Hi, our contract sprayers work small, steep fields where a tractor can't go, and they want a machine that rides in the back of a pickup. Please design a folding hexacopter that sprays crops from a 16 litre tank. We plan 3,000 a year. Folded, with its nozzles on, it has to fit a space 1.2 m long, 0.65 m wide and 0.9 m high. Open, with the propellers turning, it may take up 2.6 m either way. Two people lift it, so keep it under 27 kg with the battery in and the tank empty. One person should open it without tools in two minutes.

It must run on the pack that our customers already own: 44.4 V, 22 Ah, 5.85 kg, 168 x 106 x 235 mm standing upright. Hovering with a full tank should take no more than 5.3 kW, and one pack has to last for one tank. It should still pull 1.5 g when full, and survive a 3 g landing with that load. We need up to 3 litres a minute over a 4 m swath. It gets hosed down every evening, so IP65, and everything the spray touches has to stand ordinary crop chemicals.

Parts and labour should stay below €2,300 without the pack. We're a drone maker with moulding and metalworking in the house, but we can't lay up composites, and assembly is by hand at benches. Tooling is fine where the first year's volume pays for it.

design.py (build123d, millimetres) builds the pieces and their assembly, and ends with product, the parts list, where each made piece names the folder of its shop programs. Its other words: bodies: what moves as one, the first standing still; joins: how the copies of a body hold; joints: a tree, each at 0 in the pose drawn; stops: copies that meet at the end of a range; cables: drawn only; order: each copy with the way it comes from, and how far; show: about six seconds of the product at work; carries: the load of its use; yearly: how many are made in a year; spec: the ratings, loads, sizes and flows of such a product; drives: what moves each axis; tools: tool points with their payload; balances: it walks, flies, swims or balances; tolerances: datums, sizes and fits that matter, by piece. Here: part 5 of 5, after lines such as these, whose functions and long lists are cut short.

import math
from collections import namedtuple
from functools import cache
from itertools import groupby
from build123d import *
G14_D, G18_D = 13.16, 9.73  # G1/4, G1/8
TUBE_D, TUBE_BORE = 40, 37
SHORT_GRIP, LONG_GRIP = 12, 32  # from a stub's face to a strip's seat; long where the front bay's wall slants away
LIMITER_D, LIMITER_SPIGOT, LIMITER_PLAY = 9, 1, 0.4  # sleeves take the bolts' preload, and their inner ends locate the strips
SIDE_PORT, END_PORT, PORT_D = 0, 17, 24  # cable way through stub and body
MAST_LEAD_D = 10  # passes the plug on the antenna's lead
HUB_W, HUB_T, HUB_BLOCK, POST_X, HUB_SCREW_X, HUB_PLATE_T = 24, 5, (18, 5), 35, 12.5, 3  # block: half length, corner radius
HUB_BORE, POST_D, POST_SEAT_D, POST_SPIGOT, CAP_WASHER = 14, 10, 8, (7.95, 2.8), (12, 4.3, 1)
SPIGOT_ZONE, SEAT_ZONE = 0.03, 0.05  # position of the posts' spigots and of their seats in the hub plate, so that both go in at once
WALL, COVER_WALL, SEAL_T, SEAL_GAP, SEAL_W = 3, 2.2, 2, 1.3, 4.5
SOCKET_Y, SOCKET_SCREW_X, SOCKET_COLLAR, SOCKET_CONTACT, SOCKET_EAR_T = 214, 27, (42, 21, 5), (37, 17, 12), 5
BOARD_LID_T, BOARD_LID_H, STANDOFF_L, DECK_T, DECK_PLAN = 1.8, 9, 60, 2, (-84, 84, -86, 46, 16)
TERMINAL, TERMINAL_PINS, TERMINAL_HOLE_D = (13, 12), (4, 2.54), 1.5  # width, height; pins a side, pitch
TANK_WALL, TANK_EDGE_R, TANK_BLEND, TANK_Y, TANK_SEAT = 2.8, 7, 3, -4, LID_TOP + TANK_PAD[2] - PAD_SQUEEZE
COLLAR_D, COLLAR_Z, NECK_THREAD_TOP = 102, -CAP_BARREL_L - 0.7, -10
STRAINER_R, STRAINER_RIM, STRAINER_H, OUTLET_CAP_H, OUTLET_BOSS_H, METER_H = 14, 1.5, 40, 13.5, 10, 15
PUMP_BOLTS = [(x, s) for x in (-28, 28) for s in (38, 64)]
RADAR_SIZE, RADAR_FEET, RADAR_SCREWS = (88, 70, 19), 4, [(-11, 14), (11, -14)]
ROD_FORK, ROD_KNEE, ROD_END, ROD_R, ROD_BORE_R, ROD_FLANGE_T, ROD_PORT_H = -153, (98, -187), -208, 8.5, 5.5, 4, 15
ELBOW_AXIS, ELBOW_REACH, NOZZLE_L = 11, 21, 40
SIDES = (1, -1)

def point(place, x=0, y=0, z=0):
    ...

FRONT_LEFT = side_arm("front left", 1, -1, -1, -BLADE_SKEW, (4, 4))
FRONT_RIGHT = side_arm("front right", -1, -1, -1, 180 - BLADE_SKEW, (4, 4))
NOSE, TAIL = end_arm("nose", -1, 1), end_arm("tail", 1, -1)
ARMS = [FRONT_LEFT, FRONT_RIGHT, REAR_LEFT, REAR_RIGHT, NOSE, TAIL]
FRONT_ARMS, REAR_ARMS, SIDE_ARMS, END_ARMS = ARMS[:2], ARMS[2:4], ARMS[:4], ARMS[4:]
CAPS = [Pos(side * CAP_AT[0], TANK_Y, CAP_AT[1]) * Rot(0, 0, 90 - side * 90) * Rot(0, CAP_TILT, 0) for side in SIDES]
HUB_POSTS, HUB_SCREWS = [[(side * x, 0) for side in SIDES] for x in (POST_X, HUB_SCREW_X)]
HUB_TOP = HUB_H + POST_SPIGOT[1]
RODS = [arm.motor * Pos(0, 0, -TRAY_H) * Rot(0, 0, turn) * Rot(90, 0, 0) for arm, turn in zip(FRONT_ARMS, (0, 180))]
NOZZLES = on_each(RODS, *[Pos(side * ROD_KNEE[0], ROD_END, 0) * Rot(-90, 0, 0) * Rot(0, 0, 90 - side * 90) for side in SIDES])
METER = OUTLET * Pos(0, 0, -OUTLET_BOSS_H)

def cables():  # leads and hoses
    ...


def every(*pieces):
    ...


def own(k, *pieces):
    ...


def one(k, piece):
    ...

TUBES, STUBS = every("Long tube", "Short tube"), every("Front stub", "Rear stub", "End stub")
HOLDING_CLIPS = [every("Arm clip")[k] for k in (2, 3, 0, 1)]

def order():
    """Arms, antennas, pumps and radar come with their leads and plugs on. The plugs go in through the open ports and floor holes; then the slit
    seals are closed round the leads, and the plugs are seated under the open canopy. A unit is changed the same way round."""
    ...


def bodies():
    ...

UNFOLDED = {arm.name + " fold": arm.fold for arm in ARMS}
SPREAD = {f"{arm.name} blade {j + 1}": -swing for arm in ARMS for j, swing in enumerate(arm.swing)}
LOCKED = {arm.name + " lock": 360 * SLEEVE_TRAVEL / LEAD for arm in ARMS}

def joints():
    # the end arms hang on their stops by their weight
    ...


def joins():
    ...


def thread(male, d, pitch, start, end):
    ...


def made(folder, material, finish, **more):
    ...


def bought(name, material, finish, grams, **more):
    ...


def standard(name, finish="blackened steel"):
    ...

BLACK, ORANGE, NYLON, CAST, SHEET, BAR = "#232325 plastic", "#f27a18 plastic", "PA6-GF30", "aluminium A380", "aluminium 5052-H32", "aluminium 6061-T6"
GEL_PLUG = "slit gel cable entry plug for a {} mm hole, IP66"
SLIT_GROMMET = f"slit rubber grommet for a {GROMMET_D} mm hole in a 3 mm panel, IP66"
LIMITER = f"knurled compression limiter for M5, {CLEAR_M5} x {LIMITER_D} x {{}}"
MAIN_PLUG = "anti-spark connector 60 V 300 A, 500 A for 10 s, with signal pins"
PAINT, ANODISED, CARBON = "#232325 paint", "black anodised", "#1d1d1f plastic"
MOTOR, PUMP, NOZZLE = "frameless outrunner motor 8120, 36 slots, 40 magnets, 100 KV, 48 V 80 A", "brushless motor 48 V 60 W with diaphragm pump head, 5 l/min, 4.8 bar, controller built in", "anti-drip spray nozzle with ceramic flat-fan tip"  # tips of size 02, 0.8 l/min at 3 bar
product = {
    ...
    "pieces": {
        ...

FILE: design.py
        "Hub plate": made("hub_plate", BAR, ANODISED),
        "Leg": made("leg", BAR, ANODISED),
        "Skid": made("skid", BAR, ANODISED),
        "Cross member": made("cross_member", BAR, ANODISED),
        "Skid sleeve": made("skid_sleeve", "foam", "black rubber"),
        "Leg socket": made("leg_socket", NYLON, BLACK),
        "Skid tee": made("skid_tee", NYLON, BLACK),
        "Cross tee A": made("cross_tee_a", NYLON, BLACK),
        "Cross tee B": made("cross_tee_b", NYLON, BLACK),
        "Pump bracket": made("pump_bracket", SHEET, ANODISED),
        "Saddle": made("saddle", NYLON, BLACK),
        "Tank": made("tank", "HDPE", "#ececec plastic"),
        "Tank pad": made("tank_pad", "rubber EPDM", "black rubber"),
        "Tank foot": made("tank_foot", "HDPE", "#4a4a4c plastic"),
        "Filler cap": made("filler_cap", "PP", BLACK),
        "Cap gasket": made("cap_gasket", "rubber NBR", "black rubber"),  # 40 Shore A, which a hand can squeeze
        "Outlet gasket": made("outlet_gasket", "rubber FKM", "black rubber"),
        "Tether": made("tether", "TPU", BLACK),  # 90 Shore A
        "Outlet cap": made("outlet_cap", "PP", BLACK),
        "Y rod outer half": made("rod_outer_half", NYLON, BLACK),
        "Y rod inner half": made("rod_inner_half", NYLON, BLACK),
        "Distribution board": made("distribution_board", "FR4", "green"),
        "Board lid": made("board_lid", "PC-ABS V0", BLACK),
        "Deck": made("deck", "phenolic laminate", CARBON),
        "Long tube": bought("woven carbon fibre tube 40 x 37, 551 long", "carbon fibre", CARBON, 155),
        "Short tube": bought("woven carbon fibre tube 40 x 37, 359 long", "carbon fibre", CARBON, 101),
        "Pivot bush": bought("flanged plain bush 8 x 10 x 5.5, flange 15, plastic", "filled pa6 with solid lubricant", "dark grey plastic", 0.37),
        "Stator": bought(MOTOR, "electrical steel and copper", "copper", 400),
        "Magnet ring": bought(MOTOR, "steel and NdFeB", PAINT, 175),
        "Phase plug": bought("keyed three-pole motor plug with 4 mm contacts, 90 A", "PA6", BLACK, 7),
        "Phase seal": bought(GEL_PLUG.format("8.5 x 19") + ", flanged, three leads", "silicone", "black rubber", 0.6),
        "Speed controller": bought("potted sensorless FOC speed controller 52 V 80 A, with supply and motor sockets", "epoxy", "dark grey plastic", 75),
        "Controller plug": bought("XT90 (2+2) plug 90 A, with two signal pins", "PA6", "yellow plastic", 7),
        "Lamp": bought("green LED navigation lamp 12 V 1 W", "PC", "#35b535 plastic", 7),
        "Blade CCW": bought("folding propeller blade 30 x 11, anticlockwise", "carbon-filled nylon", "#333335 plastic", 56),
        "Blade CW": bought("folding propeller blade 30 x 11, clockwise", "carbon-filled nylon", "#333335 plastic", 56),
        "Antenna": bought("RTK satellite receiver with helical antenna and compass, 5 V, CAN", "ASA", BLACK, 28),
        "Pump": bought(PUMP, "PA6-GF30", BLACK, 290, threads=[thread(False, 4, 0.7, (*at, 0), (*at, 8)) for at in PUMP_BOLTS]),
        "Pump shaft": bought(PUMP, "stainless steel", "stainless steel", 90),
        "Terrain radar": bought("24 GHz terrain radar 12 V 2 W", "ASA", BLACK, 120,
                                threads=[thread(False, 3, 0.5, (*at, 0), (*at, -8)) for at in RADAR_SCREWS]),
        "Flow meter": bought("turbine flow meter 5 V with plug, sealed G1/4 inlet, two self-closing 10 mm push-in outlets", "acetal (POM)", BLACK, 30,
                             threads=[thread(True, G14_D, 1.337, (0, 0, 0), (0, 0, 9))]),
        "Strainer": bought("suction strainer, 50 mesh, rim 28", "stainless steel 316", "stainless steel", 6),
        "Vent": bought("snap-in breather valve for a 12 mm hole, with a 16 mm neck for a tether", "PP", BLACK, 2),
        "Hose elbow": bought("push-in elbow G1/8, 8 mm tube, 10 bar", "acetal (POM)", "#2a35b8 plastic", 8,
                             threads=[thread(True, G18_D, 0.907, (0, 0, 0), (0, 0, -6))]),
        "Nozzle body": bought(NOZZLE, "PA6-GF30", BLACK, 24),
        "Nozzle cap": bought(NOZZLE, "acetal (POM)", "#2fae35 plastic", 9),
        "Battery": bought("12S lithium-polymer smart pack 44.4 V 22 Ah 15 C, with protection and thermistor, reports its current by CAN", "PC-ABS V0",
                          "#1b1b1d plastic", 5850),
        "Battery strap": bought("webbing strap 20 x 350 with a sewn loop, 600 N", "nylon webbing", "black rubber", 7, flexible=True),
        "Strap tail": bought("sewn webbing loop 20 x 45, 600 N", "nylon webbing", "black rubber", 2, flexible=True),
        "Strap buckle": bought("side-release buckle with ladder lock for 20 mm webbing, 600 N", "acetal (POM)", BLACK, 8),
        "Battery socket": bought(f"panel socket of an {MAIN_PLUG}, with its gasket", "PA6", "#d9a520 plastic", 62,
                                 threads=[thread(False, 3, 0.5, (x, 0, -COVER_WALL), (x, 0, -COVER_WALL - SOCKET_EAR_T))
                                          for x in (-SOCKET_SCREW_X, SOCKET_SCREW_X)]),
        "Battery plug": bought(f"angled plug of an {MAIN_PLUG}", "PA6", BLACK, 58),
        "Dust cap": bought("tethered dust cap for the battery socket", "silicone", "black rubber", 2, flexible=True),
        "Main terminal": bought("board terminal M6, 16 pins, 350 A", "brass", "zinc plated steel", 15,
                                threads=[thread(False, 6, 1, (0, 0, TERMINAL[1]), (0, 0, 2))]),
        "Main lug": bought("tinned cable lug for 25 mm2, M6 stud, its barrel in heat-shrink sleeve", "copper", "zinc plated steel", 14),
        "Drive socket": bought("XT90 board socket 90 A", "PA6", "yellow plastic", 7),
        "Drive plug": bought("XT90 plug 90 A", "PA6", "yellow plastic", 7),
        "Auxiliary socket": bought("XT30 board socket 30 A", "PA6", "yellow plastic", 1),
        "Auxiliary plug": bought("XT30 plug 30 A", "PA6", "yellow plastic", 1),
        "Flight controller": bought("spraying flight controller 5 V 5 W, with IMU, twenty sockets", "aluminium", "dark grey paint", 65),
        "Power module": bought("power module 16 to 100 V in, 5 V and 12 V 3 A out, fused", "aluminium", PAINT, 80),
        "Receiver": bought("2.4 GHz radio receiver 5 V", "ABS", BLACK, 20),
        "CAN hub": bought("CAN hub 12 V, twelve sockets", "ABS", BLACK, 28),
        "Standoff": bought("male-female hexagon standoff M3 x 60 + 10, 5.5 across flats", "aluminium", "aluminium", 4,
                           threads=[thread(True, 3, 0.5, (0, 0, 0), (0, 0, -10)), thread(False, 3, 0.5, (0, 0, STANDOFF_L), (0, 0, STANDOFF_L - 8))]),
        "Mast bush": bought(f"slit rubber cable bush for a {MAST_LEAD_D} mm hole, one lead", "rubber", "black rubber", 0.7, flexible=True),
        "Grommet": bought(SLIT_GROMMET + ", leads of 4 and 2 mm", "rubber", "black rubber", 1.4, flexible=True),
        "Sensor grommet": bought(SLIT_GROMMET + ", two leads of 2 mm", "rubber", "black rubber", 1.5, flexible=True),
        "Front port seal": bought(GEL_PLUG.format(PORT_D) + ", four leads", "silicone", "black rubber", 3),
        "Port seal": bought(GEL_PLUG.format(PORT_D) + ", three leads", "silicone", "black rubber", 3),
        "Tube seal": bought(GEL_PLUG.format(TUBE_BORE) + ", flanged, three leads", "silicone", "black rubber", 12, flexible=True),
        "P clip": bought("P clip for an 8 mm hose, 12 wide, M5", "stainless steel A2", "stainless steel", 3),
        "Bearing outer ring": {"bought": "BEARING 6901"},
        "Bearing inner ring": {"bought": "BEARING 6901"},
        "Shaft clip": {"bought": "DIN6799 9"},
        "Sleeve ring": {"bought": "ORING 39.5x2"},
        "Blade washer": {"bought": "NYLON M10", "finish": BLACK},
        "Cap washer": bought("large washer ISO 7093, 4.3 x 12 x 1", "stainless steel A2", "blackened steel", 0.8),
        "Wave washer": bought("wave spring washer 10.5 x 20 x 0.3, free height 1.6, 60 N at 0.7", "stainless spring steel 301", "stainless steel",
                              0.55, flexible=True),
        "Preload washer": bought("wave spring washer 12.2 x 15.6 x 0.2, free height 1.6, 40 N at 0.8", "stainless spring steel 301", "stainless steel",
                                 0.12, flexible=True),
        # machine screws that go into metal are set with medium-strength threadlocker
        "Canopy screw": standard("TAPPING 2.9x9.5"),
        "Cover screw": standard("TAPPING 2.9x9.5"),
        "Wing screw": standard("ISO7380 M3x6"),
        "Lid screw": standard("TAPPING 2.9x9.5"),
        "Stub bolt": standard("ISO4762 M5x25"),  # tightened and sealed like the through bolts
        "Short limiter": bought(LIMITER.format(SHORT_GRIP + LIMITER_SPIGOT), "aluminium", "aluminium", 1.4),
        "Long limiter": bought(LIMITER.format(LONG_GRIP + LIMITER_SPIGOT), "aluminium", "aluminium", 3.6),
        "Short through bolt": standard("ISO4762 M5x25"),  # A2-70, tightened to 3.5 N m; the threadlocker seals the thread
        "Long through bolt": standard("ISO4762 M5x45"),  # the same
        "Clip screw": standard("TAPPING 3.5x13"),
        "Mast screw": standard("ISO4762 M3x8"),
        "Shell screw": standard("ISO10642 M3x8"),
        "Clamp screw": standard("ISO4762 M4x20", "stainless steel"),
        "Tray screw": standard("ISO4762 M3x10"),
        "Hub screw": standard("ISO7380 M4x25"),
        "Blade screw": standard("ISO7380 M4x12"),
        "Socket insert": {"bought": "INSERT M5x8"},
        "Socket bolt": standard("ISO4762 M5x12"),
        "Collar screw": standard("ISO4762 M4x16"),
        "Collar nut": standard("ISO10511 M4"),
        "Tee screw": standard("TAPPING 2.9x16"),
        "Tee bolt": standard("ISO7380 M4x35"),
        "Tee nut": standard("ISO10511 M4"),
        "Pump screw": standard("ISO7380 M4x8"),
        "Saddle screw": standard("TAPPING 2.9x9.5"),
        "Radar screw": standard("ISO7380 M3x8"),
        "Rod screw": standard("ISO4762 M3x10"),
        "Holder screw": standard("ISO7380 M3x8"),
        "Lug screw": standard("ISO4762 M6x10", "stainless steel"),
        "Board insert": {"bought": "INSERT M3x6"},
        "Deck screw": standard("ISO7380 M3x8"),
    },
    "tolerances": {
        "Propeller hub": {"features": [{"at": [*at, HUB_TOP - 1], "d": POST_SPIGOT[0], "size": "h8", "position": SPIGOT_ZONE} for at in HUB_POSTS]},
        "Hub plate": {"features": [{"at": [*at, HUB_PLATE_T / 2], "size": "H7", "position": SEAT_ZONE} for at in HUB_POSTS]}},
    "bodies": bodies(),
    "joins": joins(),
    "joints": joints(),
    "stops": [stop for k, arm in enumerate(ARMS) for stop in (
        {"joint": arm.name + " fold", "at": arm.fold, "between": [TUBES[k], STUBS[k]]},
        {"joint": arm.name + " fold", "at": 0, "between": [TUBES[k], HOLDING_CLIPS[k]] if arm in SIDE_ARMS else [one(k, "Thread shell"), every("Stop pad")[k - 4]]},
        {"joint": arm.name + " lock", "at": LOCKED[arm.name + " lock"], "between": [one(k, "Lock sleeve"), STUBS[k]]})],
    "drives": [*[{"joint": arm.name + " rotor", "by": own(k, "Stator", "Magnet ring"), "rated": 4, "peak": 7.6, "speed": 26640}
                 for k, arm in enumerate(ARMS)],
               *[{"joint": end + " pump", "by": [f"Pump-{k}", f"Pump shaft-{k}"], "rated": 0.15, "peak": 0.3, "speed": 21000}
                 for k, end in ((1, "front"), (2, "rear"))]],
    "tools": [{"on": "Tank-1", "at": [0, TANK_Y, 500], "payload_kg": 16}],
    "balances": True,
    "carries": [{"on": ["Tank-1"], "newtons": 157}],
    # Supply. Battery rail, 44.4 V: the pack (330 A), its 300 A anti-spark plug and two 4 AWG leads to lugs on the distribution board.
    #   A full hover takes 120 A, a 1.5 g climb 220 A, all six drives at their rated torque 251 A. Single drives peak at 80 A;
    #   the pack reports its current, and the flight controller holds the sum to 300 A (1.8 g) by easing all six together.
    #   Six XT90 sockets feed the speed controllers through 12 AWG pairs; each controller drives its lamp, and its motor through a 90 A plug and 12 AWG tails.
    #   Two XT30 sockets feed the pumps (1.4 A each), the third the power module, each through a 5 A fuse.
    #   The drives have no fuse, as one that blew would drop the aircraft: each controller limits its own current.
    # 5 V rail, 3 A, from the power module to the flight controller, and through it to the receiver and the two masts.
    # 12 V rail, 3 A, from the power module to the CAN hub, and through it to the radar; the hub gives the flow meter its 5 V.
    # Signals: one lead and one socket of the flight controller for each speed controller, pump and mast, the receiver and the CAN hub.
    #   Radar, flow meter and the pack's data come in through the hub. The compasses are on the masts, away from the battery leads.
    # The motors are sensorless and have no brakes. There is no stop button: the radio disarms the drives, and pulling the battery plug cuts everything.
    "cables": cables(),
    "order": order(),
    "show": [*[{"move": {arm.name + " fold": arm.fold for arm in arms}, "seconds": 0.8} for arms in ([FRONT_LEFT, NOSE], [FRONT_RIGHT])],
             {"move": {arm.name + " rotor": 90 * side for arm, side in zip(FRONT_ARMS, SIDES)}, "seconds": 0.4},
             {"move": UNFOLDED, "seconds": 1},
             {"move": LOCKED, "seconds": 0.6},
             {"move": SPREAD, "seconds": 0.7},
             {"move": {**{arm.name + " rotor": 1440 for arm in ARMS}, "front pump": 1440, "rear pump": 1440}, "seconds": 2.2, "steady": True}],
    "spec": {"grams": 22600, "size": [581, None, 813], "volts": 44.4, "watts": 5300, "ip": 65, "flows": [
        {"of": "water", "bar": 0.1, "in": list(point(CAPS[0], z=COLLAR_Z)), "out": list(point(METER, 0, -20, 7 - METER_H)), "bore": 8},
        *[{"of": "water", "bar": 4.8, "in": list(point(rod, 0, ROD_FORK + ELBOW_REACH - 3, ROD_PORT_H + ELBOW_AXIS)),
           "out": list(point(NOZZLES[2 * k], z=-NOZZLE_L - 15)), "bore": 5} for k, rod in enumerate(RODS)]]},
}
